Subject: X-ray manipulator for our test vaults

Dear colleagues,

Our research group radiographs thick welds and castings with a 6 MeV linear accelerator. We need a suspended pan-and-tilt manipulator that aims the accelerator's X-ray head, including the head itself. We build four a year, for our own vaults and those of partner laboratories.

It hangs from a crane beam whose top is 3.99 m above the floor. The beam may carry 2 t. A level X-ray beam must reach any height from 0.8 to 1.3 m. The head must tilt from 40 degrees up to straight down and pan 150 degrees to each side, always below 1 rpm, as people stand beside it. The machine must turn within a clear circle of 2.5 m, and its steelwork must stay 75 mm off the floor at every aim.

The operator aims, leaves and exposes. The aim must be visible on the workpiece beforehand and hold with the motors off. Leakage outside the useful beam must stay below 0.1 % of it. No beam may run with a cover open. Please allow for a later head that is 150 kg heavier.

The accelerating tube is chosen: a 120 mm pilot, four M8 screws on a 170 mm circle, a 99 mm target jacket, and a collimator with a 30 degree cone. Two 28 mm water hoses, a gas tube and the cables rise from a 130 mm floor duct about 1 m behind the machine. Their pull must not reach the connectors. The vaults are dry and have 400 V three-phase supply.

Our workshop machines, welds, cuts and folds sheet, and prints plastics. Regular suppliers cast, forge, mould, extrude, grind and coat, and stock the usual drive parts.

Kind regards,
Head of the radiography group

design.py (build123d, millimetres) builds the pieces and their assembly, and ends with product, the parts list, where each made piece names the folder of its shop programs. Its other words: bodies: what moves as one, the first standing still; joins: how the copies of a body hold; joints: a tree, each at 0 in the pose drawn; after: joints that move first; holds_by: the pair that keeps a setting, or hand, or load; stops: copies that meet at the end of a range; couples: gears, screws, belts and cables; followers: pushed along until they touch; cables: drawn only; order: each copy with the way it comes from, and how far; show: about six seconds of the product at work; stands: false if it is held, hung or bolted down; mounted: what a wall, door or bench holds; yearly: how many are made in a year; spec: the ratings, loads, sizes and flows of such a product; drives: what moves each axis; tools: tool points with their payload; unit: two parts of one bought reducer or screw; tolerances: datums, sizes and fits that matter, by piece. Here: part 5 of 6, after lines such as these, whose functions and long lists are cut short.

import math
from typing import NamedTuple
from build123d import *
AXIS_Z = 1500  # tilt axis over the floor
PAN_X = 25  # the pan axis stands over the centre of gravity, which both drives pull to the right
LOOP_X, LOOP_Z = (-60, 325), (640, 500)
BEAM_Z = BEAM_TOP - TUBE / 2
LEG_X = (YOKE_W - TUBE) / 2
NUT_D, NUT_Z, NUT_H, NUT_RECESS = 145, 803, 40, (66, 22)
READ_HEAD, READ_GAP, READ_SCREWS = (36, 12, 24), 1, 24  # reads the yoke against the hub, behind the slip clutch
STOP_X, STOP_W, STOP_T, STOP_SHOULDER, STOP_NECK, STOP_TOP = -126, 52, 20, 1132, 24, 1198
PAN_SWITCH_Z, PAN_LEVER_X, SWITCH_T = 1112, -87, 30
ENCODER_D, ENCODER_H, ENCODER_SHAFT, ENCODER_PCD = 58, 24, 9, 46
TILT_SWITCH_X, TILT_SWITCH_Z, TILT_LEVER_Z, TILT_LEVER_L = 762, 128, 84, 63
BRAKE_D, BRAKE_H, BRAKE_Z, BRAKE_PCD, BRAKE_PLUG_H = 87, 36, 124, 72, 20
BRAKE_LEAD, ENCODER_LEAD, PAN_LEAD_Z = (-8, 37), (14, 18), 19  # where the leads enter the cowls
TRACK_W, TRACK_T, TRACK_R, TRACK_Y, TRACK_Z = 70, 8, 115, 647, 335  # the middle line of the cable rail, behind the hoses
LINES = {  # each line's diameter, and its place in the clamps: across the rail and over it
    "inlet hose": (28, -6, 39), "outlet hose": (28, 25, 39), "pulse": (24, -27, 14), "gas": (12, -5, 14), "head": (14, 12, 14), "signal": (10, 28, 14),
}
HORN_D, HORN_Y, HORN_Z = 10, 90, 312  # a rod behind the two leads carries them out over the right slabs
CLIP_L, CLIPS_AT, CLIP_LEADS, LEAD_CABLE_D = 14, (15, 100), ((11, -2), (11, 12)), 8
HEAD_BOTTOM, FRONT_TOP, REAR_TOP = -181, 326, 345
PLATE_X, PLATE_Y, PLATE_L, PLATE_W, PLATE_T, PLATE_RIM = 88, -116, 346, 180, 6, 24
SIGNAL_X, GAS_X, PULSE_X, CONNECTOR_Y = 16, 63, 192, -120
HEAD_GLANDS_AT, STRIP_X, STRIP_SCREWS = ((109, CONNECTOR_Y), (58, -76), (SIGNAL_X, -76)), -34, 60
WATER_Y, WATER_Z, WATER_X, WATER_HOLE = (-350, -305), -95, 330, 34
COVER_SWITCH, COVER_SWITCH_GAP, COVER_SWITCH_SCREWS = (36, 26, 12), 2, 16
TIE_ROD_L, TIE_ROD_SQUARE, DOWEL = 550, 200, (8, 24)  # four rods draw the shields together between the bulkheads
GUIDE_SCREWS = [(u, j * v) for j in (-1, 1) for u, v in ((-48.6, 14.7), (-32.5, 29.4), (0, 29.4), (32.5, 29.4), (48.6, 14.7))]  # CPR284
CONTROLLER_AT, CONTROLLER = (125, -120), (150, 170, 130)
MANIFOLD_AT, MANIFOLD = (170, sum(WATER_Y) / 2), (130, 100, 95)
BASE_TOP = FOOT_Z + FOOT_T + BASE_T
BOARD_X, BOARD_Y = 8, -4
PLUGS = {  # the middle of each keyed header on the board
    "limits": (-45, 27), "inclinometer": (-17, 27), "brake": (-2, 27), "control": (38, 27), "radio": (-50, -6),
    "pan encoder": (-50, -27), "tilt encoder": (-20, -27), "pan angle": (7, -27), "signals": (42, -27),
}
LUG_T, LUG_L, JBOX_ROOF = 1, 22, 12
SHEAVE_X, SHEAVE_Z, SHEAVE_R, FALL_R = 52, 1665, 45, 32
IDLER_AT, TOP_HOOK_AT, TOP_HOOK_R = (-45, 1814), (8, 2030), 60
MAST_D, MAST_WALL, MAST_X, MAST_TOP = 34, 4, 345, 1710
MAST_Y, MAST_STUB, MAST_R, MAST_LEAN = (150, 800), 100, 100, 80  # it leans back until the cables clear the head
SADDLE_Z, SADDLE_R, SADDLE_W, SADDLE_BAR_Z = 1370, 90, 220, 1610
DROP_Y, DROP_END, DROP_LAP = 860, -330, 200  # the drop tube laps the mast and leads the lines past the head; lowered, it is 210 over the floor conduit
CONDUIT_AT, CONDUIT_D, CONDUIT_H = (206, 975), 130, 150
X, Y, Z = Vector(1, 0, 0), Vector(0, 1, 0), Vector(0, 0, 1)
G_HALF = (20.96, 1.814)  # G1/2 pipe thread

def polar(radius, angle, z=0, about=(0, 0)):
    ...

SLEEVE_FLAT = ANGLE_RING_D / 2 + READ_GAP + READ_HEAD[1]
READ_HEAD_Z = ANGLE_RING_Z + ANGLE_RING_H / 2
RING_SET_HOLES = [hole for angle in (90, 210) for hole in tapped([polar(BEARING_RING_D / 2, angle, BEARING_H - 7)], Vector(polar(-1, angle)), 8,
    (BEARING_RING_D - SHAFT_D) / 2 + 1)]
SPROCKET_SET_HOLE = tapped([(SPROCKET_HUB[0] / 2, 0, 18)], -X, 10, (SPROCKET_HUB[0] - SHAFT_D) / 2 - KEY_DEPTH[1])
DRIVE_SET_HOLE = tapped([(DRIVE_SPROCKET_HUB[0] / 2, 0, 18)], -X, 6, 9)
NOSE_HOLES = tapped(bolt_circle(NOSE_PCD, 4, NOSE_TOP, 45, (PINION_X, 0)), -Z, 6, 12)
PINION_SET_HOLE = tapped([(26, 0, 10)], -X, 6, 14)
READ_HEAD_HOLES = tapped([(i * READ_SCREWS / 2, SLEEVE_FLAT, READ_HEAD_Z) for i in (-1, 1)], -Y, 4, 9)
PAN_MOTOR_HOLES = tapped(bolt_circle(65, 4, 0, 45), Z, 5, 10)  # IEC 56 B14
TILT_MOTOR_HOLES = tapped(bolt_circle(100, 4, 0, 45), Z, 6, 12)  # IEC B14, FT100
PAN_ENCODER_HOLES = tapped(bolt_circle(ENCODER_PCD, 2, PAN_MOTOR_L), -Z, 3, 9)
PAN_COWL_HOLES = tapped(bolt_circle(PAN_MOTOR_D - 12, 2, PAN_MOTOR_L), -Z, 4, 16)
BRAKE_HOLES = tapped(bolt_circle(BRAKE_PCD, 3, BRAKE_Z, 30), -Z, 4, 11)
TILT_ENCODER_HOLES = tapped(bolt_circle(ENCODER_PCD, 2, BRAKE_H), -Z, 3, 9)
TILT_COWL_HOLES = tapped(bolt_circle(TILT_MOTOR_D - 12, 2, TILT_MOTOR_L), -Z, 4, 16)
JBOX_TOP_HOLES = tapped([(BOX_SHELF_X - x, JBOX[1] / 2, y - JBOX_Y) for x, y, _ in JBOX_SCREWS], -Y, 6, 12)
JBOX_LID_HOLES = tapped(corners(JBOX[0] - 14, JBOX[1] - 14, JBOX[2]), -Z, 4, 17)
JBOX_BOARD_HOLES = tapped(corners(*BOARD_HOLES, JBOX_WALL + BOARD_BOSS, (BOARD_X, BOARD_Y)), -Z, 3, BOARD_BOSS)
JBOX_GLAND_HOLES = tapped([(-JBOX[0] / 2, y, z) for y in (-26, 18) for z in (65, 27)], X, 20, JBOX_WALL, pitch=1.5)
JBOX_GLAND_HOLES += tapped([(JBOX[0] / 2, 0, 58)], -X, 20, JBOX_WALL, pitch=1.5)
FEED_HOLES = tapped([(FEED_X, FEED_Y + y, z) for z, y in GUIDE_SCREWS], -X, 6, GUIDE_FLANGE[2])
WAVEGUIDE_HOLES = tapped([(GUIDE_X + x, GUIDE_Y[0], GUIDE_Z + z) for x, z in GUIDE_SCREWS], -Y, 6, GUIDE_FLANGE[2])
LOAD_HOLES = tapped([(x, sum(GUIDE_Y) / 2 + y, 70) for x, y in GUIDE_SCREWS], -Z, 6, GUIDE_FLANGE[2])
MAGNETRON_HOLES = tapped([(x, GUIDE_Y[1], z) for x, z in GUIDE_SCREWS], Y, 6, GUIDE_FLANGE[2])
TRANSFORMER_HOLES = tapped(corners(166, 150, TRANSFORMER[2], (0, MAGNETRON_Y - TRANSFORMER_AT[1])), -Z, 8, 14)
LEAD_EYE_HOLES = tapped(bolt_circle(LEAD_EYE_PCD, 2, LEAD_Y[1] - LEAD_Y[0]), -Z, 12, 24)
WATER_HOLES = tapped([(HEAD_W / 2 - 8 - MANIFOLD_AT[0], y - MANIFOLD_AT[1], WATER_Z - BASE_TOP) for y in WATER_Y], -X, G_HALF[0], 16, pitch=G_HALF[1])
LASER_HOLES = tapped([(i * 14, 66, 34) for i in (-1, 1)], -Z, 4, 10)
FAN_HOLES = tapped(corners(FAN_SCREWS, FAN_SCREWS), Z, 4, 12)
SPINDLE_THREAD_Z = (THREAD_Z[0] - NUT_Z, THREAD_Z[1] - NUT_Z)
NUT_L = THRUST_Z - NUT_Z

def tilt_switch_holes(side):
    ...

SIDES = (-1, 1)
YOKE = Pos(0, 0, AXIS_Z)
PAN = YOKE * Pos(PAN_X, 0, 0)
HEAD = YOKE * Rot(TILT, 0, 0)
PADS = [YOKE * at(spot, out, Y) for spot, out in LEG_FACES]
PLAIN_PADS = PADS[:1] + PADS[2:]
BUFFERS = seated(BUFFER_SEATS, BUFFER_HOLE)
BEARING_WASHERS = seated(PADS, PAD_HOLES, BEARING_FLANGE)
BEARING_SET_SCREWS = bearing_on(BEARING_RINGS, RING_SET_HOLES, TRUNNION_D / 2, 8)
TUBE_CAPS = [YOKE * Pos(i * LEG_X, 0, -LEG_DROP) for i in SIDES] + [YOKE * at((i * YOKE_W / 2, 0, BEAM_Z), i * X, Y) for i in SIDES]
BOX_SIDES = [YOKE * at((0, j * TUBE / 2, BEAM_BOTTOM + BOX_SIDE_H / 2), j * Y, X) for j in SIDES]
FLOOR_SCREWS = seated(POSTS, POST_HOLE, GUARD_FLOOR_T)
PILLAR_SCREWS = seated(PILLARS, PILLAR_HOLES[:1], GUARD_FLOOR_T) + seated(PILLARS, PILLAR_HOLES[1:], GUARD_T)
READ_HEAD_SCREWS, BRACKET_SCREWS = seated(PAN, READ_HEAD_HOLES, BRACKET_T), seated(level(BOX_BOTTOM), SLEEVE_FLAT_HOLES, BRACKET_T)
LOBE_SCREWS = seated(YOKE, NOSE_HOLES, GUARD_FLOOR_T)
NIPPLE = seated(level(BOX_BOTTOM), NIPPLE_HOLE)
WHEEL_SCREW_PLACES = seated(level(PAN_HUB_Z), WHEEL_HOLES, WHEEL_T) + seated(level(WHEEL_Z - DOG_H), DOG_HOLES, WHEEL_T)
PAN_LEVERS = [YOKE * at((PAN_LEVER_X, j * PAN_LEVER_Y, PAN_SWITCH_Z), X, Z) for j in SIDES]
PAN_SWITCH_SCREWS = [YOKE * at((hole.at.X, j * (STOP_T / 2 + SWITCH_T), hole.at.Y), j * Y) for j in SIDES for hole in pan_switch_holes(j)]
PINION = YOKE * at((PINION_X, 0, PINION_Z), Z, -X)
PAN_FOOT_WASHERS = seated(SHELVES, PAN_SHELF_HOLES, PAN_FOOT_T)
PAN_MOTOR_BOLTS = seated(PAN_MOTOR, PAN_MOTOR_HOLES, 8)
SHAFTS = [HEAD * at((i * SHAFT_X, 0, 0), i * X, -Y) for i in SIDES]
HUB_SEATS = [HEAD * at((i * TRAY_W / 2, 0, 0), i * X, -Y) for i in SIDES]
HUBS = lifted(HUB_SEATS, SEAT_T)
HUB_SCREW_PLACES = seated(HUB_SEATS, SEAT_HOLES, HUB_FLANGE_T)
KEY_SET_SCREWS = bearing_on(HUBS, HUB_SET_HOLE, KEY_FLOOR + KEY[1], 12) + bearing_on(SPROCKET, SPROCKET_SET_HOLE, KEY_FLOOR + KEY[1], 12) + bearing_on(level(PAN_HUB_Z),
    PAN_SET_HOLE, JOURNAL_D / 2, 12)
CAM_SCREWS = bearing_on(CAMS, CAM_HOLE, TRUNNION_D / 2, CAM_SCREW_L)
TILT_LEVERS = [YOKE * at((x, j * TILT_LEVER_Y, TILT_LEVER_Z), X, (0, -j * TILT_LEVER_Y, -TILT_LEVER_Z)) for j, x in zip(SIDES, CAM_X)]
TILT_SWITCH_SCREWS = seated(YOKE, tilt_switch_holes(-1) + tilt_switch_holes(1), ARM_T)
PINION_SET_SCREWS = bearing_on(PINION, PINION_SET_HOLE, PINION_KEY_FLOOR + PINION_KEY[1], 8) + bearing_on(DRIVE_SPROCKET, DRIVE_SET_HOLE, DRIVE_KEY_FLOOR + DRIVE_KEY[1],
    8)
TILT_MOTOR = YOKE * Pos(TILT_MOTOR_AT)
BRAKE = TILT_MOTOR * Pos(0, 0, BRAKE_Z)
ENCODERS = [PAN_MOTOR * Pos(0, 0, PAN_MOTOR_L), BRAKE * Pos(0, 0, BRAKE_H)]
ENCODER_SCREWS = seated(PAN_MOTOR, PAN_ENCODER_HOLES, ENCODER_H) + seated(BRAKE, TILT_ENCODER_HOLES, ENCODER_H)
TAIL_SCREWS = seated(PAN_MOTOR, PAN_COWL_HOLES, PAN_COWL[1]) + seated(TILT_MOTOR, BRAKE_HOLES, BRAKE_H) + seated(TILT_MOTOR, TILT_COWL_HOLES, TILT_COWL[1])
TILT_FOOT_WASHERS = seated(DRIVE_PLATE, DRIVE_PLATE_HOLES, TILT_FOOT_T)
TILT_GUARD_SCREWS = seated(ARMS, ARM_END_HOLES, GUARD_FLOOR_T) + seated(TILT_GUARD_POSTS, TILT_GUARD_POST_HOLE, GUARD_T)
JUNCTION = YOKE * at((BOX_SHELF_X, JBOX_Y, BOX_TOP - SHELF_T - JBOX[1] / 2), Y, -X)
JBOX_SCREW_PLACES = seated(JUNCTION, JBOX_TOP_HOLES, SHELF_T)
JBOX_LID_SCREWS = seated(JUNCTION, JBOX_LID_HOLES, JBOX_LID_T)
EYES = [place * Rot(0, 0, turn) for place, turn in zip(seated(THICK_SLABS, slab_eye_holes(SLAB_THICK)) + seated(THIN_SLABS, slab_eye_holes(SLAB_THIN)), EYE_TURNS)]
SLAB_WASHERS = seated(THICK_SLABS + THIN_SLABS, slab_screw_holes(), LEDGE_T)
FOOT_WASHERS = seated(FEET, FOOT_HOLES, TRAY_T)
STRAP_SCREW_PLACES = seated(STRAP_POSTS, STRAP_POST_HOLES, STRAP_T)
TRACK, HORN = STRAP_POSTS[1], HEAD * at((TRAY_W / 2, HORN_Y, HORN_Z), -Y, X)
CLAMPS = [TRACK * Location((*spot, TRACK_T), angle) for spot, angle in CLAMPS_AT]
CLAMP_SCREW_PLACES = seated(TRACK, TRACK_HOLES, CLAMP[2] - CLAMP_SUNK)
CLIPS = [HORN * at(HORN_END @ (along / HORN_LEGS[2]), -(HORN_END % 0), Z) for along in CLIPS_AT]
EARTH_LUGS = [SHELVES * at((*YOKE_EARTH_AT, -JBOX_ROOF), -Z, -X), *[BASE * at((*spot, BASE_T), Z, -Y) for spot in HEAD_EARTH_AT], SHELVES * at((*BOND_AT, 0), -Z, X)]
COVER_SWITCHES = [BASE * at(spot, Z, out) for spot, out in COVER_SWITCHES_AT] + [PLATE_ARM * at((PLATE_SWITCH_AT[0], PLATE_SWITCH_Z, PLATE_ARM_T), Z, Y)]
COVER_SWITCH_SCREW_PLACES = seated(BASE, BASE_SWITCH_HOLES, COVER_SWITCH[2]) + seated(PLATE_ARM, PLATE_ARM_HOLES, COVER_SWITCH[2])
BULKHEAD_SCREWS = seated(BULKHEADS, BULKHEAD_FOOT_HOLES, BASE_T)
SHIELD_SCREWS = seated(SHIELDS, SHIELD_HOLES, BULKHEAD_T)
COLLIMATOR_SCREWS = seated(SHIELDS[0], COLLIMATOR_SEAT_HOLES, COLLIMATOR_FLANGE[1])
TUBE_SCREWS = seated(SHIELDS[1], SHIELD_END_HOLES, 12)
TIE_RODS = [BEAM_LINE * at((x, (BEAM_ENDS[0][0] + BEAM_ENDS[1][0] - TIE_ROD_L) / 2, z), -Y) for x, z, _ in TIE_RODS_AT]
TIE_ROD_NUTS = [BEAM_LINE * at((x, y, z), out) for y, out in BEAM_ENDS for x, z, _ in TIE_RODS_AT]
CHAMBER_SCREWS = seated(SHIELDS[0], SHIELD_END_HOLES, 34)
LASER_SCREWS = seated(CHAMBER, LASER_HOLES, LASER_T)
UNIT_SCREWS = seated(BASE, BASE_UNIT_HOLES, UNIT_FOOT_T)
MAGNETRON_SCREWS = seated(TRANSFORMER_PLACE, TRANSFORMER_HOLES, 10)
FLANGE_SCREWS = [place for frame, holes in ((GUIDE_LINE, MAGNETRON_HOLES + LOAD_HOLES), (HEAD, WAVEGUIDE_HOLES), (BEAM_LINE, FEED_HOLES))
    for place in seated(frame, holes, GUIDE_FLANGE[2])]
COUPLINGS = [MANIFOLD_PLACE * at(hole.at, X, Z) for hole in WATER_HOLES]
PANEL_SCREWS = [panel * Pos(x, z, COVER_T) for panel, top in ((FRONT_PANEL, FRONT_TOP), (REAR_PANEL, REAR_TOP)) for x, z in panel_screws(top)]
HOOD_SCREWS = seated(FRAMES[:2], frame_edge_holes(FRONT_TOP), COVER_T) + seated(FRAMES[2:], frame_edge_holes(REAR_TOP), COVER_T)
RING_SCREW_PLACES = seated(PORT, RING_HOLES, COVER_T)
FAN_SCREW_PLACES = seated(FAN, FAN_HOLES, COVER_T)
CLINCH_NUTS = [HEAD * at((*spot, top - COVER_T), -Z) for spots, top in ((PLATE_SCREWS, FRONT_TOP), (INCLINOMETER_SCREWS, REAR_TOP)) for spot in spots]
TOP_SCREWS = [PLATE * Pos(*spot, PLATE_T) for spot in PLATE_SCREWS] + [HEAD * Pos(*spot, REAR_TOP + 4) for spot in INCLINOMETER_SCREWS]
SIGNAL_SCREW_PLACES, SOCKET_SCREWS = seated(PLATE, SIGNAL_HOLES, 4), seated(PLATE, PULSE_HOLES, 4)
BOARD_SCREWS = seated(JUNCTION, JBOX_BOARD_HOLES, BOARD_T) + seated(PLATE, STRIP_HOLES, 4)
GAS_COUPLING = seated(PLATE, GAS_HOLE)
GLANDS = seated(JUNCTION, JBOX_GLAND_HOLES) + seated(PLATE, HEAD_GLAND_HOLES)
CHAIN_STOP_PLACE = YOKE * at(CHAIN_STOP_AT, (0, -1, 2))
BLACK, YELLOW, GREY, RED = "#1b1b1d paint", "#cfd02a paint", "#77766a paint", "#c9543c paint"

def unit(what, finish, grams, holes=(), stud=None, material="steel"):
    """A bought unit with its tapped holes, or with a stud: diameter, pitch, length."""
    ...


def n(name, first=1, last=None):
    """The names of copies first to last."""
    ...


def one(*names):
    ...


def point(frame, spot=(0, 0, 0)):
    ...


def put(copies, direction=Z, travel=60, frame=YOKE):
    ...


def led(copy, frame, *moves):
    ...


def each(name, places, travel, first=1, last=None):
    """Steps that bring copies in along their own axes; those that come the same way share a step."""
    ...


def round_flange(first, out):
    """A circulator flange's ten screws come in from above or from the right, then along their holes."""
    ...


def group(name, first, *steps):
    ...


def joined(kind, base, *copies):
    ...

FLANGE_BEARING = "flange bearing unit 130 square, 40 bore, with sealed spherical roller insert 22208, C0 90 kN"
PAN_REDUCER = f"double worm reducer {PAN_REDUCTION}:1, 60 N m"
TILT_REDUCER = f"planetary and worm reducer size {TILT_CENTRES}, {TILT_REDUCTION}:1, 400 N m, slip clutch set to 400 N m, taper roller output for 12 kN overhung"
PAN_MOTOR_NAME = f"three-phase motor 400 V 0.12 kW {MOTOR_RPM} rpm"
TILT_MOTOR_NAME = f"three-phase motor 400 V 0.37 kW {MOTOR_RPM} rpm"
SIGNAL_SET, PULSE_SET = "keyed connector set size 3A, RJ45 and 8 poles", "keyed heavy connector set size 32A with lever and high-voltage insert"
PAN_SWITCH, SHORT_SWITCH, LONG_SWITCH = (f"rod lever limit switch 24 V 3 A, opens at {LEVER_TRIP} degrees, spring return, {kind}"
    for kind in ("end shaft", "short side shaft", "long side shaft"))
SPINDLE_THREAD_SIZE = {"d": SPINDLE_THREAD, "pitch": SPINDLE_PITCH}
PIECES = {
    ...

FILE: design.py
    "Flange bearing housing": unit(FLANGE_BEARING, BLACK, 1800, material="cast iron"),
    "Flange bearing ring": unit(FLANGE_BEARING, "blackened steel", 500, RING_SET_HOLES),
    "Pan reducer": unit(PAN_REDUCER, BLACK, 6000, NOSE_HOLES, material="cast iron"),
    "Pan reducer output": unit(PAN_REDUCER, "steel", 800),
    "Pan reducer worm": unit(PAN_REDUCER, "steel", 300),
    "Pan motor": unit(PAN_MOTOR_NAME, BLACK, 2600, PAN_MOTOR_HOLES + PAN_ENCODER_HOLES + PAN_COWL_HOLES, material="aluminium"),
    "Pan motor rotor": unit(PAN_MOTOR_NAME, "steel", 900),
    "Pan pinion": unit("sprocket 08B-1, 18 teeth, on a slip clutch set to 55 N m, 20 bore", "blackened steel", 850, PINION_SET_HOLE),
    "Pan chain": unit("roller chain 08B-1, 12.7 mm pitch, 108 links", "blackened steel", 950),
    "Tilt reducer": unit(TILT_REDUCER, BLACK, 16000, material="cast iron"),
    "Tilt reducer output": unit(TILT_REDUCER, "steel", 3400),
    "Tilt reducer worm": unit(TILT_REDUCER, "steel", 1200),
    "Tilt motor": unit(TILT_MOTOR_NAME, "#6f7274 paint", 5400, TILT_MOTOR_HOLES + BRAKE_HOLES + TILT_COWL_HOLES, material="aluminium"),
    "Tilt brake": unit("spring-applied brake 4 N m, 24 V 12 W, with keyed plug", "zinc steel", 1000, TILT_ENCODER_HOLES),
    "Encoder": unit("hollow shaft encoder 24 V, 1024 lines, differential outputs", "aluminium", 200, material="aluminium"),
    "Pan angle ring": unit("absolute magnetic code ring 96 x 102 x 14", "blackened steel", 90),
    "Pan angle head": unit("absolute magnetic read head 24 V, CAN", BLACK, 70, READ_HEAD_HOLES, material="aluminium"),
    "Pan cowl": unit("cowl for frame 56", BLACK, 90, material="aluminium"),
    "Tilt cowl": unit("cowl for frame 71", "#6f7274 paint", 180, material="aluminium"),
    "Tilt motor rotor": unit(TILT_MOTOR_NAME, "steel", 2300),
    "Drive sprocket": unit("sprocket 12B-1, 13 teeth, 35 bore with keyway", "blackened steel", 650, DRIVE_SET_HOLE),
    "Tilt sprocket": unit("sprocket 12B-1, 26 teeth, 40 bore with two keyways", "blackened steel", 2700, SPROCKET_SET_HOLE),
    "Tilt chain": unit("roller chain 12B-1, 19.05 mm pitch, 52 links", "blackened steel", 1150),
    "Pan limit switch": unit(PAN_SWITCH, "#3a3b3d paint", 200, material="zinc"),
    "Pan switch lever": unit(PAN_SWITCH, "steel", 20),
    "Tilt down limit switch": unit(SHORT_SWITCH, "#55575a paint", 240, tilt_switch_holes(-1), material="zinc"),
    "Tilt down switch lever": unit(SHORT_SWITCH, "steel", 18),
    "Tilt up limit switch": unit(LONG_SWITCH, "#55575a paint", 240, tilt_switch_holes(1), material="zinc"),
    "Tilt up switch lever": unit(LONG_SWITCH, "steel", 55),
    "Junction box": unit("die-cast enclosure 200 x 104 x 90 IP65", BLACK, 1100, JBOX_TOP_HOLES + JBOX_LID_HOLES + JBOX_BOARD_HOLES + JBOX_GLAND_HOLES,
        material="aluminium"),
    "Junction box lid": unit("lid with gasket for enclosure 200 x 104", BLACK, 300, material="aluminium"),
    "Terminal strip": unit("touch-proof terminal strip 8 poles 500 V 16 A with earth terminals", "grey plastic", 50, material="PA6"),
    "Earth lug": unit("crimp ring terminal M6, 4 mm2", "tin", 2, material="copper"),
    "Radio receiver": unit("radio control receiver 24 V, CAN, with two stop contacts and whip aerial, M12 stud", "black plastic", 70, stud=(12, 1.75, 16), material="ABS"),
    "Accelerating tube": unit("sealed S-band accelerating tube 6 MeV with electron gun, ion pump and target in a tungsten jacket", "copper", 46000, FEED_HOLES,
        material="copper"),
    "Collimator": unit("primary collimator of the 6 MeV tube, 30 degrees, tungsten heavy alloy", "steel", 12400, material="tungsten alloy"),
    "Lead sleeve": unit("cast lead shielding sleeve 229 x 279 with two M12 steel lifting inserts, painted", "#7c8084 paint", 100000, LEAD_EYE_HOLES, material="lead"),
    "Magnetron": unit("tunable S-band pulse magnetron with permanent magnet and 24 V tuner motor", "#3b5f9c paint", 32500, MAGNETRON_HOLES),
    "Circulator": unit("three-port circulator WR284", "#8a8d90 paint", 9000, LOAD_HOLES),
    "Water load": unit("water-cooled load WR284", "brass", 1800, material="brass"),
    "Waveguide": unit("rigid brazed waveguide WR284: H and E mitre bends, bellows, dual coupler, gas pressure switch and flange gaskets", "copper", 3200, WAVEGUIDE_HOLES,
        material="copper"),
    "Pulse transformer": unit("oil-filled pulse transformer, bifilar wound for the magnetron's heater", "#5d6a73 paint", 42000, TRANSFORMER_HOLES),
    "Gun supply": unit("gun, ion pump and magnetron heater supply 230 V 400 W", "aluminium", 14000, material="aluminium"),
    "Head controller": unit("head controller 24 V with Ethernet, frequency control, dose and interlock inputs and two interlock contacts", "aluminium", 3000,
        material="aluminium"),
    "Cover switch": unit("inductive safety switch 24 V for all metals, two channels, for series wiring", "#d8c21c plastic", 25, material="PBT-GF30"),
    "Water manifold": unit("water manifold G1/2 with flow and temperature switches", "brass", 5500, WATER_HOLES, material="brass"),
    "Hose coupling": unit("swivel elbow G1/2 with hose tail", "nickel", 320, stud=(*G_HALF, 12), material="brass"),
    "Dose chamber": unit("transmission ionisation chamber", "aluminium", 800, LASER_HOLES, material="aluminium"),
    "Aiming laser": unit("aiming laser 5 V 1 mW in a ring, with a mirror of 0.1 mm metallised polyester foil", "black plastic", 250, material="aluminium"),
    "Fan": unit("fan 120 x 38, 24 V 6 W, with M4 inserts", "black plastic", 300, FAN_HOLES, material="PBT-GF30"),
    "Inclinometer": unit("inclinometer 24 V, 4 to 20 mA", "#161617 paint", 350, material="aluminium"),
    "Signal socket": unit(SIGNAL_SET, "#8d9092 paint", 50, material="zinc"),
    "Signal plug": unit(SIGNAL_SET, "#8d9092 paint", 70, material="zinc"),
    "Pulse socket": unit(PULSE_SET, "#8d9092 paint", 350, material="aluminium"),
    "Pulse plug": unit(PULSE_SET, "#8d9092 paint", 600, material="aluminium"),
    "Tube plug": unit("ribbed plug for tube 34 x 4", "black plastic", 6, material="HDPE"),
    "Blanking plug": unit("snap-in blanking plug 76", "black plastic", 18, material="PA6"),
}
PIECES["Spindle"]["threads"] = [{"male": True, **SPINDLE_THREAD_SIZE, "from": [0, 0, SPINDLE_THREAD_Z[0]], "to": [0, 0, SPINDLE_THREAD_Z[1]]}]
PIECES["Spindle nut"]["threads"] = [{"male": False, **SPINDLE_THREAD_SIZE, "from": [0, 0, NUT_RECESS[1]], "to": [0, 0, NUT_L]}]

YOKE_WELDMENT = [
    *one("Crossbeam", "Pivot sleeve", "Pan drive shelf", "Junction box shelf", "Drive channel", "Drive plate", "Stop post", "Mast socket"), *n("Leg", 1, 2),
        *n("Tube cap", 1, 4), *n("Gusset", 1, 4),
    *n("Box plate", 1, 2), *n("Box side", 1, 2), *n("Doubler", 1, 2), *n("Bearing pad", 1, 3), *n("Switch arm", 1, 2), *n("Cable loop", 1, 4), *n("Guard post", 1, 4),
    "Stop pad-1", *n("Buffer seat", 1, 2), "Lock sleeve-1",
]
LEVERS = [  # joint, lever, its place, the side it stands on, what pushes it
    ("pan left lever", "Pan switch lever-1", PAN_LEVERS[0], -1, "Trip dog-1"),
    ("pan right lever", "Pan switch lever-2", PAN_LEVERS[1], 1, "Trip dog-1"),
    ("tilt down lever", "Tilt down switch lever-1", TILT_LEVERS[0], -1, "Cam screw-1"),
    ("tilt up lever", "Tilt up switch lever-1", TILT_LEVERS[1], 1, "Cam screw-2"),
]
BODIES = {
    "hoist": one("Chain hoist", "Sling chain", "Floor conduit", "Chain stop"),
    "spindle": [
        *one("Hook block", "Bail", "Spindle", "Spindle key", "Lifting hub", "Pan wheel", "Trip dog", "Thrust bearing shaft washer", "Spindle nut", "Cross pin"),
        *n("Bail nut", 1, 4), *n("Wheel screw with thread lock", 1, 8), "Hub set screw-4", *one("Lower seal", "Pan angle ring"),
    ],
    "yoke": [
        *YOKE_WELDMENT, *n("Pivot bush", 1, 2), *one("Top seal", "Backing ring", "Thrust bearing race", "Grease nipple"), *n("Pan limit switch", 1, 2),
            *n("Pan switch screw", 1, 4),
        *one("Cable mast", "Drop tube", "Tube plug", "Mast bolt", "Mast nut", "Cable saddle", "Pan reducer", "Pan motor", "Pan chain"), *n("Pan motor bolt", 1, 4),
            *n("Pan drive washer", 1, 4), *n("Pan drive bolt", 1, 4),
        *one("Guard floor", "Guard rim", "Lobe floor"), *n("Guard lid", 1, 2), *n("Lobe screw", 1, 4), *n("Guard floor screw", 1, 4), *n("Guard pillar", 1, 6),
            *n("Pillar screw", 1, 12), *one("Pan angle head", "Angle bracket"), *n("Angle head screw", 1, 2), *n("Angle bracket screw", 1, 2), *n("Tilt buffer", 1, 2),
        *n("Flange bearing housing", 1, 4), *n("Bearing washer", 1, 16), *n("Bearing bolt", 1, 16), *one("Tilt down limit switch", "Tilt up limit switch"),
            *n("Tilt switch screw", 1, 4),
        *one("Tilt guard back", "Tilt guard rim", "Tilt guard cover"), *n("Tilt guard post", 1, 2), *n("Tilt guard screw", 1, 6),
        *one("Tilt reducer", "Tilt motor", "Tilt brake", "Tilt cowl", "Pan cowl", "Tilt chain"), *n("Encoder", 1, 2), *n("Encoder screw", 1, 4), *n("Tail screw", 1, 7),
            *n("Tilt motor bolt", 1, 4), *n("Tilt drive washer", 1, 4), *n("Tilt drive bolt", 1, 4),
        *one("Junction box", "Junction box lid", "Relay board", "Radio receiver", "Earth lug", "Yoke earth screw"), *n("Junction box screw", 1, 4),
            *n("Board screw", 1, 4), *n("Lid screw", 1, 4), *n("Cable gland", 1, 5), "Earth lug-4", "Head earth screw-3",
    ],
    **{name: [lever] for name, lever, _, _, _ in LEVERS},
    "lock pin": one("Lock pin", "Lock knob"),
    "pan pinion": one("Pan reducer output", "Pinion key", "Pan pinion", "Pinion set screw"),
    "pan rotor": one("Pan motor rotor", "Pan reducer worm"),
    "tilt pinion": [*one("Tilt reducer output", "Drive key", "Drive sprocket"), "Pinion set screw-2"],
    "tilt rotor": one("Tilt motor rotor", "Tilt reducer worm"),
    "head": [
        *n("Trunnion shaft", 1, 2), *n("Flange bearing ring", 1, 4), *n("Bearing set screw", 1, 8), *n("Shaft hub", 1, 2), *n("Hub pin", 1, 2), *n("Hub screw", 1, 12),
            *n("Shaft key", 1, 2), *n("Hub key", 1, 2), *n("Hub set screw", 1, 3), *n("Hub seat", 1, 2), *n("Stop lug", 1, 2),
        *one("Lock eye", "Cable rail", "Lead guide"), *n("Line clamp", 1, 3), *n("Line clamp screw", 1, 6), *n("Lead clip", 1, 2),
        *n("Cam collar", 1, 2), *n("Cam screw", 1, 2), *one("Tilt sprocket", "Cradle tray", "Head strap"), *n("Strap post", 1, 2), *n("Cradle skid", 1, 2),
            *n("Cradle tie", 1, 3), *n("Slab ledge", 1, 4),
        *n("Thick slab", 1, 2), *n("Thin slab", 1, 2), *n("Eye bolt", 1, 8), *n("Cradle washer", 1, 14), *n("Slab bolt", 1, 8), *n("Head bolt", 1, 6),
            *n("Strap screw", 1, 4),
        "Head base-1", *n("Earth lug", 2, 3), *n("Head earth screw", 1, 2), *n("Head foot", 1, 2), *n("Front frame", 1, 2), *n("Rear frame", 1, 2),
            *n("Front rail", 1, 2), *n("Rear rail", 1, 2), "Plate switch arm-1", *n("Cover switch", 1, 7), *n("Cover switch screw", 1, 14),
        *n("Shield bulkhead", 1, 2), *n("Bulkhead screw", 1, 4), *n("Shield screw", 1, 8), *n("Beam line screw", 1, 7), *n("Chamber screw", 1, 4),
            *n("Laser screw", 1, 2), *n("Bulkhead dowel", 1, 2), *n("Tie rod", 1, 4), *n("Tie rod nut", 1, 8),
        *one("Target shield", "Tube shield", "Collimator", "Accelerating tube", "Dose chamber", "Aiming laser", "Pulse transformer", "Gun supply", "Head controller",
            "Water manifold", "Lead sleeve"),
        *one("Magnetron", "Circulator", "Water load", "Waveguide"), *n("Unit screw", 1, 16), *n("Magnetron screw", 1, 4), *n("Flange screw", 1, 40),
        *one("Front hood", "Rear hood", "Front door", "Rear door", "Front panel", "Rear panel", "Port ring", "Port window", "Port gasket", "Fan", "Connector plate",
            "Inclinometer", "Blanking plug"),
        *n("Cover screw with thread lock", 1, 48), *n("Ring screw", 1, 12), *n("Fan screw", 1, 4), *n("Clinch nut", 1, 8), *n("Top screw", 1, 8),
        *one("Signal socket", "Signal plug", "Pulse socket", "Pulse plug"), *n("Socket screw", 1, 4), *n("Cable gland", 6, 8), *n("Hose coupling", 1, 2),
        *one("Terminal strip", "Gas coupling"), *n("Board screw", 5, 6), *n("Signal socket screw", 1, 2),
    ],
}

# Welds are MIG fillets; the guards' sheets are TIG welded to their rims. Set screws, cam, hub and lobe screws, the buffers and the nuts of bail and tie rods take thread lock.
# Slab and head bolts are of class 8.8, and are tightened to 200 N m on wedge-lock washers; every face that they clamp is free of paint
# The sleeve rests on the backing ring and that on the thrust bearing's race, and the saddle hangs over the mast's end
JOINS = [
    *joined("weld", "Crossbeam-1", n("Leg", 1, 2), n("Tube cap", 3, 4), n("Gusset", 1, 4), "Box plate-1", n("Box side", 1, 2), "Cable loop-2"),
    *joined("weld", "Leg-1", "Tube cap-1", n("Gusset", 1, 2), "Bearing pad-1", "Stop pad-1"), *joined("weld", "Stop pad-1", n("Buffer seat", 1, 2)),
    *joined("weld", "Leg-2", "Tube cap-2", n("Gusset", 3, 4), n("Bearing pad", 2, 3), "Drive channel-1", n("Switch arm", 1, 2), n("Cable loop", 3, 4), "Lock sleeve-1"),
    *joined("weld", "Box plate-1", n("Box side", 1, 2)),
    *joined("weld", "Box plate-2", n("Box side", 1, 2), "Pivot sleeve-1", "Pan drive shelf-1", "Stop post-1", n("Guard post", 1, 4)),
    *joined("weld", "Box side-1", "Doubler-1"), *joined("weld", "Doubler-2", "Box side-2", "Cable loop-1"),
    *joined("weld", "Junction box shelf-1", n("Gusset", 1, 2)), *joined("weld", "Pan drive shelf-1", n("Gusset", 3, 4), "Mast socket-1"),
        *joined("weld", "Drive channel-1", "Drive plate-1"),
    *joined("weld", "Guard rim-1", "Guard floor-1"), *joined("weld", "Cable mast-1", "Drop tube-1"),
    *joined("weld", "Tilt guard back-1", n("Tilt guard post", 1, 2)), *joined("weld", "Tilt guard cover-1", "Tilt guard rim-1"),
    *joined("weld", "Cradle tray-1", n("Strap post", 1, 2), n("Cradle skid", 1, 2), n("Cradle tie", 1, 3), n("Slab ledge", 1, 4), n("Hub seat", 1, 2)),
    *joined("weld", "Stop lug-1", n("Slab ledge", 1, 2)), *joined("weld", "Stop lug-2", n("Slab ledge", 3, 4), "Lock eye-1"),
    *joined("weld", "Cable rail-1", "Cradle tray-1", "Strap post-2"), *joined("weld", "Strap post-2", "Lead guide-1"), *joined("clamp", "Lead guide-1", n("Lead clip", 1, 2)),
    *joined("glue", "Lifting hub-1", "Pan angle ring-1"), *joined("weld", "Front rail-2", "Plate switch arm-1"), *joined("press", "Head base-1", n("Bulkhead dowel", 1, 2)),
    *joined("weld", "Head base-1", n("Head foot", 1, 2), n("Front frame", 1, 2), n("Rear frame", 1, 2)),
    *[join for kind in ("Front", "Rear") for frame in n(f"{kind} frame", 1, 2) for join in joined("weld", frame, n(f"{kind} rail", 1, 2))],
    *joined("press", "Pivot sleeve-1", n("Pivot bush", 1, 2), "Top seal-1"), *joined("rests", "Backing ring-1", "Pivot sleeve-1"),
        *joined("rests", "Thrust bearing race-1", "Backing ring-1"),
    *joined("press", "Spindle nut-1", "Cross pin-1"), *[[f"Hub pin-{k}", f"Shaft hub-{k}", "press"] for k in (1, 2)],
    *joined("press", "Front hood-1", n("Clinch nut", 1, 6)), *joined("press", "Rear hood-1", n("Clinch nut", 7, 8)),
    *joined("snap", "Front hood-1", "Blanking plug-1"), *joined("press", "Drop tube-1", "Tube plug-1"),
    *joined("rests", "Hook block-1", "Bail-1"), *joined("rests", "Cable mast-1", "Cable saddle-1"), *joined("linked", "Chain hoist-1", "Sling chain-1"),
]

# Each roller chain is laid on open and closed by its connecting link. The yoke is welded, drilled, bored and painted before the bushes go in
# The lead sleeve is lowered in by its inserts, the shield by eye bolts in its bulkheads, and the head, before its covers go on, by shackles in its end frames
# The slabs go on and come off in diagonal pairs, with the cradle level and the lock pin in
ORDER = [
    {"put": ["Crossbeam-1"]},
    put(n("Leg", 1, 2), -Z), put(n("Tube cap", 1, 2), -Z), *each("Tube cap", TUBE_CAPS, 30, 3),
    put(["Gusset-1", "Gusset-3"], -Y), put(["Gusset-2", "Gusset-4"], Y),
    put("Box plate-1", -Z), *each("Box side", BOX_SIDES, 60), *each("Doubler", BOX_SIDES, 30), put("Box plate-2"), put("Pivot sleeve-1", Z, 200),
    put(one("Pan drive shelf", "Junction box shelf")), put(["Stop post-1", "Mast socket-1", *n("Guard post", 1, 4)]),
    *each("Bearing pad", PLAIN_PADS, 40), put("Stop pad-1", X, 40), put(n("Buffer seat", 1, 2), X, 40),
    put("Drive channel-1", X), put("Drive plate-1", X), put("Switch arm-1", -Y), put("Switch arm-2", Y), put(n("Cable loop", 1, 4), Y), put("Lock sleeve-1", Y),
    put("Lock pin-1", X, 140), put("Lock knob-1", Y, 25),
    put("Pivot bush-1", -Z, 110), put("Pivot bush-2", Z, 90), put("Top seal-1", Z, 30), *each("Grease nipple", NIPPLE, 20),
    *[put([f"Pan limit switch-{k}", f"Pan switch lever-{k}"], j * Y, 12) for k, j in enumerate(SIDES, 1)], *each("Pan switch screw", PAN_SWITCH_SCREWS, 42),
    group("pan drive", one("Pan reducer", "Pan reducer output", "Pan reducer worm"), put(one("Pan motor", "Pan motor rotor"), X, 40),
        *each("Pan motor bolt", PAN_MOTOR_BOLTS, 17), put("Pinion key-1", -X, 15),
          put("Encoder-1", X, 30), *each("Encoder screw", ENCODER_SCREWS, 35, 1, 2), put("Pan cowl-1", X, 40), *each("Tail screw", TAIL_SCREWS, 50, 1, 2)),
    put("@pan drive"), *each("Pan drive washer", PAN_FOOT_WASHERS, 10), *each("Pan drive bolt", PAN_FOOT_WASHERS, 35),
    group("guard floor", "Guard floor-1", put("Guard rim-1"), put(n("Guard pillar", 1, 6)), *each("Pillar screw", PILLAR_SCREWS, 20, 1, 6)),
    put("@guard floor", Z, 80), *each("Guard floor screw", FLOOR_SCREWS, 20), put("Lobe floor-1", Z, 110), *each("Lobe screw", LOBE_SCREWS, 15),
        put("Pan pinion-1", Z, 70), led("Pinion set screw-1", PINION, X * 35, Z * 120),
    group("spindle", "Lifting hub-1", put("Pan wheel-1", -Z, 130), *each("Wheel screw with thread lock", WHEEL_SCREW_PLACES, 25, 1, 6), put("Trip dog-1", -Z),
        *each("Wheel screw with thread lock", WHEEL_SCREW_PLACES, 25, 7), put("Pan angle ring-1", -Z),
          group("keyed spindle", "Spindle-1", put("Spindle key-1", X, 20)), put("@keyed spindle", Z, 460), *each("Hub set screw", KEY_SET_SCREWS, 20, 4),
          group("bail", "Bail-1", put(n("Bail nut", 1, 2), -Z, 80)), put("@bail", Z, 90), put(n("Bail nut", 3, 4), -Z, 30)),
    put("@spindle", Z, 500),
    put("Backing ring-1", -Z, 110), put(one("Thrust bearing race", "Thrust bearing shaft washer"), -Z, 90),
    group("nut", "Spindle nut-1", {"put": ["Lower seal-1"], "in_place": "wound"}), put("@nut", -Z, 70), put("Cross pin-1", X, 160),
    group("angle head", "Angle bracket-1", put("Pan angle head-1", -Y, 20), *each("Angle head screw", READ_HEAD_SCREWS, 20)),
    put("@angle head", Y), *each("Angle bracket screw", BRACKET_SCREWS, 25),
    {"put": ["Pan chain-1"], "in_place": "wound"},
    led("Guard lid-1", YOKE, Z * 10, Y * 280), led("Guard lid-2", YOKE, Z * 10, -Y * 280), *each("Pillar screw", PILLAR_SCREWS, 20, 7), *each("Tilt buffer", BUFFERS, 35),
    *[put([f"Flange bearing housing-{k}", f"Flange bearing ring-{k}"], Z, 60, place) for k, place in enumerate(PADS, 1)],
    *[step for k in (1, 5, 9, 13) for name in ("Bearing washer", "Bearing bolt") for step in each(name, BEARING_WASHERS, 60, k, k + 3)],
    group("junction box", "Junction box-1", put("Relay board-1", Y, 100), *each("Board screw", BOARD_SCREWS, 15, 1, 4), *each("Cable gland", GLANDS, 20, 1, 5)),
    put("Earth lug-4", -Z, 20), put("Head earth screw-3", -Z, 20),
    put("@junction box", Y, 150), *each("Junction box screw", JBOX_SCREW_PLACES, 35), put("Earth lug-1", Y, 60), led("Yoke earth screw-1", YOKE, -Z * 32, Y * 60),
        put("Radio receiver-1", Z, 30), put("Junction box lid-1", Y, 30), *each("Lid screw", JBOX_LID_SCREWS, 25),
    group("cradle", "Cradle tray-1", put(n("Strap post", 1, 2), Z, 40, HEAD), put(n("Cradle skid", 1, 2), -Z, 40, HEAD), put(n("Cradle tie", 1, 3), -Z, 40, HEAD),

        put(n("Slab ledge", 1, 2), -X), put(n("Slab ledge", 3, 4), X), put(n("Stop lug", 1, 2), -Z, 40, HEAD), *each("Hub seat", HUB_SEATS, 30),
          put("Lock eye-1", Z, 40, HEAD), put("Cable rail-1", Y, 40, HEAD), put("Lead guide-1", X),
          *each("Shaft hub", HUBS, 40), *each("Hub screw", HUB_SCREW_PLACES, 40),
          group("head", "Head base-1", put(n("Head foot", 1, 2), -Z, 40, HEAD), put(n("Front frame", 1, 2), Z, 40, HEAD), put(n("Rear frame", 1, 2), Z, 40, HEAD),
                put(["Front rail-1", "Rear rail-1"], -X), put(["Front rail-2", "Rear rail-2"], X), put("Plate switch arm-1", Z, 60, HEAD),
                put(n("Earth lug", 2, 3), Z, 20, HEAD), put(n("Head earth screw", 1, 2), Z, 20, HEAD),
                *[led(f"Cover switch-{k}", place, Z * 10, X * 80) for k, place in enumerate(COVER_SWITCHES, 1)],
                    *[led(f"Cover switch screw-{k + 1}", COVER_SWITCHES[k // 2], Z * 25, X * 80) for k in range(len(COVER_SWITCH_SCREW_PLACES))],
                group("shield", "Target shield-1", put("Shield bulkhead-1", -Y, 40, HEAD), put("Lead sleeve-1", Y, 160, HEAD), put("Tube shield-1", Y, 160, HEAD),
                    put("Shield bulkhead-2", Y, 40, HEAD), *each("Shield screw", SHIELD_SCREWS, 45), *each("Tie rod", TIE_RODS, TIE_ROD_L),
                      *each("Tie rod nut", TIE_ROD_NUTS, 20), put("Collimator-1", -Y, 110, HEAD), *each("Beam line screw", COLLIMATOR_SCREWS, 30),
                      put("Dose chamber-1", -Y, 40, HEAD), *each("Chamber screw", CHAMBER_SCREWS, 55)),
                led("@shield", HEAD, Z * 20, X * 40, Z * 500), *each("Bulkhead screw", BULKHEAD_SCREWS, 35), put(n("Bulkhead dowel", 1, 2), -Z, 30, HEAD),
                put("Aiming laser-1", -Y, 40, HEAD), *each("Laser screw", LASER_SCREWS, 30),
                put("Accelerating tube-1", Y, 1000, HEAD), *each("Beam line screw", COLLIMATOR_SCREWS + TUBE_SCREWS, 30, 4),
                put(one("Pulse transformer", "Gun supply"), Z, 560, HEAD), put(one("Head controller", "Water manifold"), X, 240), *each("Unit screw", UNIT_SCREWS, 20),
                put("Magnetron-1", Z, 350, HEAD), *each("Magnetron screw", MAGNETRON_SCREWS, 25), led("Circulator-1", HEAD, -X * 140, Y * 20, Z * 250),
                *round_flange(1, -Y), led("Waveguide-1", HEAD, X * 20, -Y * 70, X * 300), *round_flange(21, Y),
                *[led(copy, HEAD, X * 24, Y * math.copysign(70, v), X * 300) for copy, (_, v) in zip(n("Flange screw", 31, 40), GUIDE_SCREWS)],
                put("Water load-1", Z, 130, HEAD), *each("Flange screw", FLANGE_SCREWS, 22, 11, 20)),
          put("@head", Z, 580, HEAD), *each("Cradle washer", SLAB_WASHERS + FOOT_WASHERS, 10, 9), *each("Head bolt", FOOT_WASHERS, 60),
          group("front hood", "Front hood-1", *each("Clinch nut", CLINCH_NUTS, 10, 1, 6), put("Blanking plug-1", Z, 20, HEAD),
              put("Connector plate-1", Z, 20, HEAD), *each("Top screw", TOP_SCREWS, 15, 1, 6),
                put(one("Signal socket", "Pulse socket"), Z, 40, HEAD), *each("Signal socket screw", SIGNAL_SCREW_PLACES, 15),
                    *each("Socket screw", SOCKET_SCREWS, 15), put(one("Signal plug", "Pulse plug"), Z, 40, HEAD),
                *each("Cable gland", GLANDS, 20, 6), *each("Gas coupling", GAS_COUPLING, 30), put("Terminal strip-1", -Z, 30, HEAD),
                    *each("Board screw", BOARD_SCREWS, 25, 5)),
          group("rear hood", "Rear hood-1", *each("Clinch nut", CLINCH_NUTS, 10, 7), put("Inclinometer-1", Z, 20, HEAD), *each("Top screw", TOP_SCREWS, 15, 7)),
          group("front panel", "Front panel-1", put("Port gasket-1", -Y, 20, HEAD), put("Port window-1", -Y, 20, HEAD), put("Port ring-1", -Y, 20, HEAD),
              *each("Ring screw", RING_SCREW_PLACES, 12)),
          group("rear panel", "Rear panel-1", put("Fan-1", -Y, 30, HEAD), *each("Fan screw", FAN_SCREW_PLACES, 15)),
          put("@front hood", Z, 550, HEAD), put("@rear hood", Z, 550, HEAD), *[led(door, HEAD, X * 4, Z * 650) for door in one("Front door", "Rear door")],
          put("@front panel", -Y, 40, HEAD), put("@rear panel", Y, 120, HEAD),
          *each("Cover screw with thread lock", HOOD_SCREWS + PANEL_SCREWS, 15), *each("Hose coupling", COUPLINGS, 30),
          put("Head strap-1", Z, 40, HEAD), *each("Strap screw", STRAP_SCREW_PLACES, 25)),
    put("@cradle", -Z, 900),
    *each("Trunnion shaft", SHAFTS, 500),
    *[led(f"Hub key-{k}", place, Z * 90, X * 40) for k, place in enumerate(HUBS, 1)],
    put(n("Hub pin", 1, 2), Z, 110, HEAD), *each("Hub set screw", KEY_SET_SCREWS, 20, 1, 2), *each("Bearing set screw", BEARING_SET_SCREWS, 15),
    put("Cam collar-1", X, 340), put("Cam collar-2", X, 300), *each("Cam screw", CAM_SCREWS, 20),
    put("Shaft key-1", -Y, 30, HEAD), put("Shaft key-2", Y, 30, HEAD),
    *[put(one(f"Tilt {end} limit switch", f"Tilt {end} switch lever"), Z, 160) for end in ("down", "up")], *each("Tilt switch screw", TILT_SWITCH_SCREWS, 20),
    group("tilt drive", one("Tilt reducer", "Tilt reducer output", "Tilt reducer worm"), put(one("Tilt motor", "Tilt motor rotor"), Z, 50),
        *[led(f"Tilt motor bolt-{k}", TILT_MOTOR, -Z * 22, hole.at * 3) for k, hole in enumerate(TILT_MOTOR_HOLES, 1)],
          put("Tilt brake-1"), *each("Tail screw", TAIL_SCREWS, 50, 3, 5), put("Encoder-2"), *each("Encoder screw", ENCODER_SCREWS, 35, 3), put("Tilt cowl-1"),
              *each("Tail screw", TAIL_SCREWS, 50, 6),
          put("Drive key-1", Z, 15)),
    put("@tilt drive", X, 200), *each("Tilt drive washer", TILT_FOOT_WASHERS, 8), *each("Tilt drive bolt", TILT_FOOT_WASHERS, 35),
    group("tilt guard back", "Tilt guard back-1", put(n("Tilt guard post", 1, 2), X, 30)),
    put("@tilt guard back", X, 240), *each("Tilt guard screw", TILT_GUARD_SCREWS, 20, 1, 4),
    put("Tilt sprocket-1", X, 240), *each("Hub set screw", KEY_SET_SCREWS, 25, 3, 3),
    put("Drive sprocket-1", X, 60), *each("Pinion set screw", PINION_SET_SCREWS, 15, 2),
    {"put": ["Tilt chain-1"], "in_place": "wound"},
    group("tilt guard cover", "Tilt guard cover-1", put("Tilt guard rim-1", -X)),
    put("@tilt guard cover", X, 240), *each("Tilt guard screw", TILT_GUARD_SCREWS, 20, 5),
    *[step for copy, first, out in (("Thick slab-1", 1, -Y), ("Thick slab-2", 3, Y), ("Thin slab-2", 7, -Y), ("Thin slab-1", 5, Y))
        for step in (group(f"slab {first}", copy, *each("Eye bolt", EYES, 20, first, first + 1)), put(f"@slab {first}", out, 450, HEAD))],
    *each("Cradle washer", SLAB_WASHERS, 10), *each("Slab bolt", SLAB_WASHERS, 50),
    put(n("Line clamp", 1, 3), X, 180), *each("Line clamp screw", CLAMP_SCREW_PLACES, 65), *[put(f"Lead clip-{k}", -Z, 110, CLIPS[0]) for k in (1, 2)],
    group("mast", "Cable mast-1", put("Drop tube-1", -Z)), led("@mast", YOKE, Z * 82, Y * 200), put("Mast bolt-1", -X), put("Mast nut-1", X, 20),
        put("Tube plug-1", -Z, 30), put("Cable saddle-1", Z, 360),
    {"put": one("Hook block", "Chain hoist"), "path": [[0, 0, -44], [0, 120, -60], [0, 0, 300]]},
    {"put": ["Sling chain-1"], "in_place": "wound"}, put("Floor conduit-1"), put("Chain stop-1", X),
]

FRAME_OF = {"hoist": YOKE, "spindle": YOKE, "yoke": YOKE, "head": HEAD}


def on(body, *spots, frame=None):
    return [(body, Vector(point(frame or FRAME_OF[body], spot))) for spot in spots]


def cable(d, finish, *runs):
    """A cable through these points; at each it heads between its two neighbours."""
    spots = [spot for run in runs for spot in run]
    legs = [(b - a).normalized() for (_, a), (_, b) in zip(spots, spots[1:])]
    headings = [(a + b).normalized() for a, b in zip(legs[:1] + legs, legs + legs[-1:])]
    return {"d": d, "finish": finish, "through": [[body, [round(v, 1) for v in spot], [round(v, 3) for v in heading]] for (body, spot), heading in zip(spots, headings)]}


def over_saddle(aside, d):
    r = SADDLE_R + d / 2 + 1
    spots = [(r, -300), *[polar(r, angle)[:2] for angle in range(0, 181, 45)], (-r, -70)]
    return on("yoke", *[(MAST_X + aside, MAST_Y[1] + y, SADDLE_Z + z) for y, z in spots])


def from_floor(slot, aside, d, slack):
    """Out of the floor conduit, through its slack for pan and lift, up the drop tube and over the saddle."""
    foot = Vector(polar(42, 40 * slot, -AXIS_Z, CONDUIT_AT))
    tied = [(MAST_X + 0.6 * aside, DROP_Y + (MAST_D + d) / 2 + 1 + 26 * (slot % 2), z) for z in (DROP_END - 30, DROP_END + 60, 200, 700)]
    return on("hoist", foot + Z * 20, foot + Z * 170, *slack) + on("yoke", *tied) + over_saddle(aside, d)


def lying_coil(radius, d, turns=3):
    laid = [polar(radius - 12 * angle / (360 * turns), -angle, d / 2 + 2 + d * angle / 360 - AXIS_Z, (-175, 1090)) for angle in range(60, 360 * turns, 60)]
    return [(150, 935, -1260), (90, 900, -1380), *laid, (0, 1000, -1330), (105, 950, -1060)]


def standing_coil(y, radius, d):
    laid = [(x, y + (d + 2) * angle / 360, z) for angle in range(75, 751, 45) for x, z, _ in [polar(radius, angle, about=(0, radius + 20 - AXIS_Z))]]
    return [(190, y - 70, -1240), *laid, (170, 1000, -950)]


def to_head(line, slot, aside, loop):
    """Down the drop tube's front, clear of the head's sweep; through a loop, the slack for tilting; and along the cable rail by its three clamps."""
    d, across, over = LINES[line]
    tied = [(MAST_X + 0.6 * aside, DROP_Y - (MAST_D + d) / 2 - 1 - 26 * (slot % 2), z) for z in (700, 300)]
    top, side, last = (on("head", *[(x, across, over) for x in (45, 0, -45)], frame=clamp) for clamp in CLAMPS)
    bend = [polar(TRACK_R + across, angle, TRACK_T + over, (TRACK_Y - TRACK_R, TRACK_Z - TRACK_R)) for angle in (0, 45, 90)]
    return on("yoke", *tied, *loop) + last + side + on("head", *bend, frame=TRACK) + top


def hanging(x, across, depth):
    """A loop behind the head, from the drop tube's side to the rail's."""
    return [(x - across, 805, 0), (x - across, 818, depth + 150), (x, 742, depth), (x + across, 665, depth + 150)]


def along_horn(k):
    """One of the two leads, from the free end of its guide."""
    x, y = CLIP_LEADS[k]
    return [spot for clip, spots in zip(CLIPS[::-1], ((-25, 0), (0,))) for spot in on("head", *[(x, y, z) for z in spots], frame=clip)] + on("head",
        (380, HORN_Y - x, 362 + y), (338, 76, 354 + y), (300, 62, 368 + y), (250, 30, 418 + y))


def cable_tie(body, middle, lean, size, radius):
    """A tie round lines that lean so far rearward from the upright."""
    bends = [polar(radius, 90 * k + angle, about=(i * (size[0] / 2 - radius), j * (size[1] / 2 - radius)))
        for k, (i, j) in enumerate(((1, 1), (-1, 1), (-1, -1), (1, -1))) for angle in (10, 45, 80)]
    return cable(4, "black plastic", on(body, *bends, bends[0], frame=FRAME_OF[body] * Pos(middle) * Rot(-lean, 0, 0)))


def header(name):
    """Up from a plug on the board."""
    x, y = PLUGS[name]
    return on("yoke", (BOARD_X + x, BOARD_Y + y, 23), (BOARD_X + x, BOARD_Y + y, 40), frame=JUNCTION)


def terminal(pole):
    """Down from the strip under the connector plate."""
    y = PLATE_Y + 6.2 * (pole - 4.5)
    return [(STRIP_X, y, FRONT_TOP - 18), (STRIP_X, y, FRONT_TOP - 50)]


def socket(column, row):
    """Up from one of the head controller's sockets."""
    x, y = CONTROLLER_AT[0] + 44 * (column - 2), CONTROLLER_AT[1] + 30 * (row - 2.5)
    return [(x, y, CONTROLLER_TOP), (x, y, CONTROLLER_TOP + 26)]


def cover_switch(k, j):
    """Up from one of a cover switch's two sockets."""
    return [tuple((HEAD.inverse() * COVER_SWITCHES[k - 1] * Pos(-12, -6 * j, COVER_SWITCH[2] + rise)).position) for rise in (0, 16)]


def lug(k, body):
    return on(body, (LUG_L + 24, 0, 6), (LUG_L, 0, 3), frame=EARTH_LUGS[k - 1])


def through(gland, body="yoke", hole=0, holes=1):
    """Out through a gland, or through one of the holes in its seal."""
    x, y, _ = polar(4 * (holes > 1), 360 * hole / holes)
    return on(body, (x, y, -10), (x, y, 10), (x, y, 34), frame=GLANDS[gland - 1])


def along_beam(slot):
    return on("yoke", *[(x, 104 + 12 * (slot % 2), BEAM_Z - 22 + 12 * (slot // 2)) for x in (*LOOP_X[:1], 140, *LOOP_X[1:])])


def down_leg(slot):
    return on("yoke", *[(LEG_X - 18 + 12 * (slot // 2), 78 + 14 * (slot % 2), z) for z in LOOP_Z])


def arch(x, top, rise, aside=0):
    """From the head's top, over toward its right side."""
    return on("head", (x + 14, CONNECTOR_Y + aside + 6, top + 0.62 * rise), (x + 100, CONNECTOR_Y + 55 + aside, top + rise), (290 + aside, 30, top + 0.6 * rise))


def inside(d, finish, *spots):
    return cable(d, finish, on("head", *spots))


BLACK_CABLE, GREY_CABLE, HOSE, WATER_LINE, LOAD_CHAIN = "black rubber", "#55575a plastic", "#c9c12b rubber", "#2f6fb0 plastic", "blackened steel"
EARTH_WIRE, HIGH_VOLTAGE, GAS_LINE = "#7fb52a plastic", "#b33a2c rubber", "#c8c27a plastic"
CHAIN_ON_FLOOR = [(270, 660), (80, 700), (-160, 730), (60, 800), (200, 760), (230, 500), (180, 230), (290, 215)]
HOSE_TIE, HOSES_ASIDE = (250, -225, 418), (33, 62)
PLATE_TOP, CONTROLLER_TOP, MANIFOLD_TOP = FRONT_TOP + PLATE_T, BASE_TOP + CONTROLLER[2] + 14, BASE_TOP + MANIFOLD[2] + 22

# Supply. The cabinet holds isolator, a breaker for each rail, motion controller, inverters, safety relay and the 24 V supply. The stop buttons on the cabinet
# and on the radio control each open the safety relay, which takes the torque off both inverters, drops the brake and stops the modulator.
# The inverters' torque limits give the drives' peaks, and both slip clutches are set just over them.
# Only the twist of the hoist's falls reacts the pan drive, as there is no torque arm. So pan has a ramp of 15 s, the longest period of that twist, and is
# aimed at a tenth of its speed. A limit switch or a stop button overrides the ramp: from full speed the whole machine then swings up to 8 degrees.
# The pan angle head sees neither that swing nor the lines' drag: the aim is checked by the laser's spot once the machine is still.
#   400 V 0.5 A  pan inverter   -> screened motor cable with earth -> pan motor
#   400 V 1.2 A  tilt inverter  -> screened motor cable with earth -> tilt motor
#   24 V 1.5 A   cabinet supply -> control cable, 11 screened pairs and earth -> J1, fuse F1 -> brake (0.5 A, by relay K1, J6), four limit switches (J2, each
#                stops one direction of its inverter), pan angle head (J3), inclinometer (J4), radio receiver (J5), pan and tilt encoder (J7, J8)
#                All report to the cabinet by the same cable: switches, inclinometer and the radio's two stop contacts by J1, encoders and CAN bus by J9
#   pulses       modulator      -> pulse cable -> pulse plug -> pulse transformer -> magnetron
#   230 V 2 A    contactor      -> head cable -> terminals 1, 2 -> gun supply -> gun, ion pump, and through the pulse transformer the magnetron's heater
#   24 V 2 A     cabinet supply -> head cable -> terminals 5, 6 -> head controller -> fan, laser, dose chamber, flow, temperature, gas and cover switches;
#                from the waveguide's coupler it drives the magnetron's tuner
#   signals      head controller -> signal plug -> head signal cable -> cabinet: Ethernet, and two interlock contacts in the modulator's safety circuit.
#                Loss of water, gas, vacuum or 24 V, or the set dose, opens them and stops the beam; a pulled plug drops the 230 V contactor too,
#                and so do the seven cover switches in series, on both panels, both doors, both hoods and the connector plate
#   earth        control cable -> lug on the yoke; head cable -> terminal 8 -> lug on the head's base; a bond joins the yoke to the head's base
# The nine lines from the floor are tied to the drop tube and on the saddle. Each has 1.5 m or more coiled on the floor; the ends of pan take 1.3 m.
CABLES = [
    # The hoist's four falls, its slack end and its hand chain are drawn without links
    *[cable(16, LOAD_CHAIN, on("hoist", (PAN_X + x - lean, 0, IDLER_AT[1] - 6)), on("spindle", (PAN_X + x, 0, SHEAVE_Z + 12)))
        for x, lean in ((-SHEAVE_X - FALL_R, 0), (FALL_R - SHEAVE_X, 0), (SHEAVE_X - FALL_R, SHEAVE_X - FALL_R), (SHEAVE_X + FALL_R, 0))],
    cable(20, LOAD_CHAIN, on("hoist", (200, 20, 1728), (234, 90, 1560)), on("yoke", (268, 280, 1290), (280, 250, 820), (308, 152, 250), (308, 150, -300)),
        on("hoist", *[(0, 0, z) for z in (100, 50, -10, -50)], frame=CHAIN_STOP_PLACE),
        on("hoist", *[(x, y, 11 - AXIS_Z) for x, y in CHAIN_ON_FLOOR], (320, 235, -1380)),
        on("yoke", (331, 158, -300), (331, 158, 250), (304, 270, 820), (296, 290, 1290)), on("hoist", (264, 90, 1560), (228, 20, 1748))),
    cable(11, "zinc steel", on("hoist", (104, -50, 1722), (158, -122, 1510)),
        on("yoke", (227, -205, 1285), (259, -215, 820), (304, -215, 420), (304, -200, -130), (326, -190, -175)),
        on("yoke", (348, -180, -130), (322, -190, 420), (299, -195, 820), (291, -170, 1285)), on("hoist", (258, -108, 1510), (228, -50, 1752))),
    # From the floor to the head: water hoses, pulse cable, head cable, head signal cable and gas line
    *[cable(28, HOSE, from_floor(slot, aside, 28, standing_coil(*coil, 28)), to_head(line, slot, aside, hanging(MAST_X + aside - 25, 48, -600)),
        on("head", (262 + aside, 150, rise), (240 + aside, -40, 530), (HOSE_TIE[0] + aside, *HOSE_TIE[1:]), (WATER_X, y + 10, 240), (WATER_X, y, 40), (WATER_X, y, WATER_Z + 60)))
      for line, slot, aside, coil, rise, y in zip(("inlet hose", "outlet hose"), (2, 3), HOSES_ASIDE, ((1170, 145), (1100, 125)), (472, 492), WATER_Y)],
    cable(24, BLACK_CABLE, from_floor(6, -86, 24, lying_coil(185, 24, 2)), to_head("pulse", 6, -86, hanging(262, 4, -480)),
        on("head", (310, 220, 336), (335, 0, 420), (305, PLATE_Y + 24, PLATE_TOP + 86), (PULSE_X + 54, PLATE_Y + 18, PLATE_TOP + 86))),
    cable(14, GREY_CABLE, from_floor(0, 84, 14, lying_coil(158, 14)), to_head("head", 0, 84, hanging(362, -40, -480)), on("head", (298, 220, 380)),
        arch(HEAD_GLANDS_AT[0][0], PLATE_TOP, 225)[::-1], through(6, "head")[::-1], on("head", (95, -135, 255), (35, -150, 218), (STRIP_X + 8, -140, 245), *terminal(2)[::-1])),
    cable(10, GREY_CABLE, from_floor(1, 96, 10, lying_coil(140, 10)), to_head("signal", 1, 96, hanging(380, -40, -490)), on("head", (304, 220, 396)),
        arch(SIGNAL_X, PLATE_TOP + 52, 140, 22)[::-1], on("head", (SIGNAL_X, CONNECTOR_Y, PLATE_TOP + 80), (SIGNAL_X, CONNECTOR_Y, PLATE_TOP + 52))),
    cable(12, GAS_LINE, from_floor(8, -30, 12, standing_coil(1245, 135, 12)), to_head("gas", 8, -30, hanging(286, 4, -480)), on("head", (297, 220, 362)),
        arch(GAS_X, PLATE_TOP, 198, -14)[::-1], on("head", (GAS_X, CONNECTOR_Y, PLATE_TOP + 50), (GAS_X, CONNECTOR_Y, PLATE_TOP + 12))),
    # Ties: round both hoses over the head and in their loop, and round all lines on the drop tube
    cable_tie("head", (HOSE_TIE[0] + sum(HOSES_ASIDE) / 2, *HOSE_TIE[1:]), 45, (62, 33), 16),
    cable_tie("yoke", (MAST_X + sum(HOSES_ASIDE) / 2 + 23, 665, -450), -13, (62, 33), 16),
    *[cable_tie("yoke", (MAST_X, DROP_Y - 4, z), 0, (138, 148), 25) for z in (700, 300)],
    # From the floor along the mast: the control cable to the junction box, and a cable to each motor
    cable(14, BLACK_CABLE, from_floor(4, -66, 14, lying_coil(124, 14)),
        on("yoke", (MAST_X - 66, 600, 1230), (MAST_X - 76, 300, 1120), (120, 165, 950), (LOOP_X[0], 134, 920), (-200, 185, 930), (-320, 215, 940), (-540, 215, 940),
            (-590, 170, 940)), through(5)[::-1], on("yoke", (66, 12, 58), frame=JUNCTION), header("control")[::-1]),
    cable(10, BLACK_CABLE, from_floor(5, -53, 10, lying_coil(106, 10, 4)),
        on("yoke", (MAST_X - 45, 600, 1240), (MAST_X - 10, 330, 1180), (430, 215, 1140), (560, 130, 1126), (596, 50, 1126), (596, 3, 1126))),
    cable(10, BLACK_CABLE, from_floor(7, -42, 10, lying_coil(90, 10, 4)),
        on("yoke", (MAST_X - 32, 600, 1222), (MAST_X, 330, 1150), (400, 235, 1020), (490, 125, 810), (560, 96, 705)), down_leg(4),
        on("yoke", (662, 86, 456), (700, 52, 462), (715, 10, 484), (775, -14, 510), (855, -22, 562), (879, 2, 584), (879, 31, 584))),
    # On the yoke
    cable(5, BLACK_CABLE, header("pan encoder"), through(1, hole=0, holes=3), along_beam(2), on("yoke", (490, 130, 1010), (615, 105, 1054)),
        on("yoke", *[(0, -y, PAN_LEAD_Z) for y in (80, 54, ENCODER_D / 2)], frame=ENCODERS[0])),
    cable(5, BLACK_CABLE, header("pan angle"), through(1, hole=1, holes=3),
        on("yoke", (-200, 140, 950), (-70, 112, 975), (-50, 98, 1030), (-50, 76, 1115)),
        on("yoke", *[(-READ_HEAD[0] / 2 - out, SLEEVE_FLAT - READ_HEAD[1] / 2, READ_HEAD_Z) for out in (22, 0)], frame=PAN)),
    *[cable(d, BLACK_CABLE, header(name), gland, along_beam(slot),
        on("yoke", (560, 104, 900), (690 + lead[0], 104, 850), (752 + lead[0], 98, 775)), on("yoke", (*lead, 115), (*lead, 84), (*lead, end), frame=BRAKE))
      for name, d, gland, slot, lead, end in (("brake", 6, through(2), 4, BRAKE_LEAD, BRAKE_H + BRAKE_PLUG_H),
          ("tilt encoder", 5, through(1, hole=2, holes=3), 5, ENCODER_LEAD, BRAKE_H + ENCODER_H))],
    *[cable(4, BLACK_CABLE, header("limits"), through(3, hole=j + 1, holes=4),
        on("yoke", (-232, 125, 1000), (-262, 40 * j + 30, 1040), (-235, 25 * j, 1098), (STOP_X - 70, 25 * j, PAN_SWITCH_Z), (STOP_X - 56, 25 * j, PAN_SWITCH_Z)))
        for j in SIDES],
    *[cable(4, BLACK_CABLE, header("limits"), through(3, hole=j + 2, holes=4), along_beam(slot), on("yoke", (500, 100, 790), (560, 96, 715)), down_leg(2 + (j > 0)),
        on("yoke", (640, 105, 300), (690, 100, 198), (742, 85 if j > 0 else 10, 196), (TILT_SWITCH_X, 45 * j + 12, 212), (TILT_SWITCH_X, 45 * j, 202),
            (TILT_SWITCH_X, 45 * j, TILT_SWITCH_Z + 58)))
      for j, slot in ((-1, 3), (1, 6))],
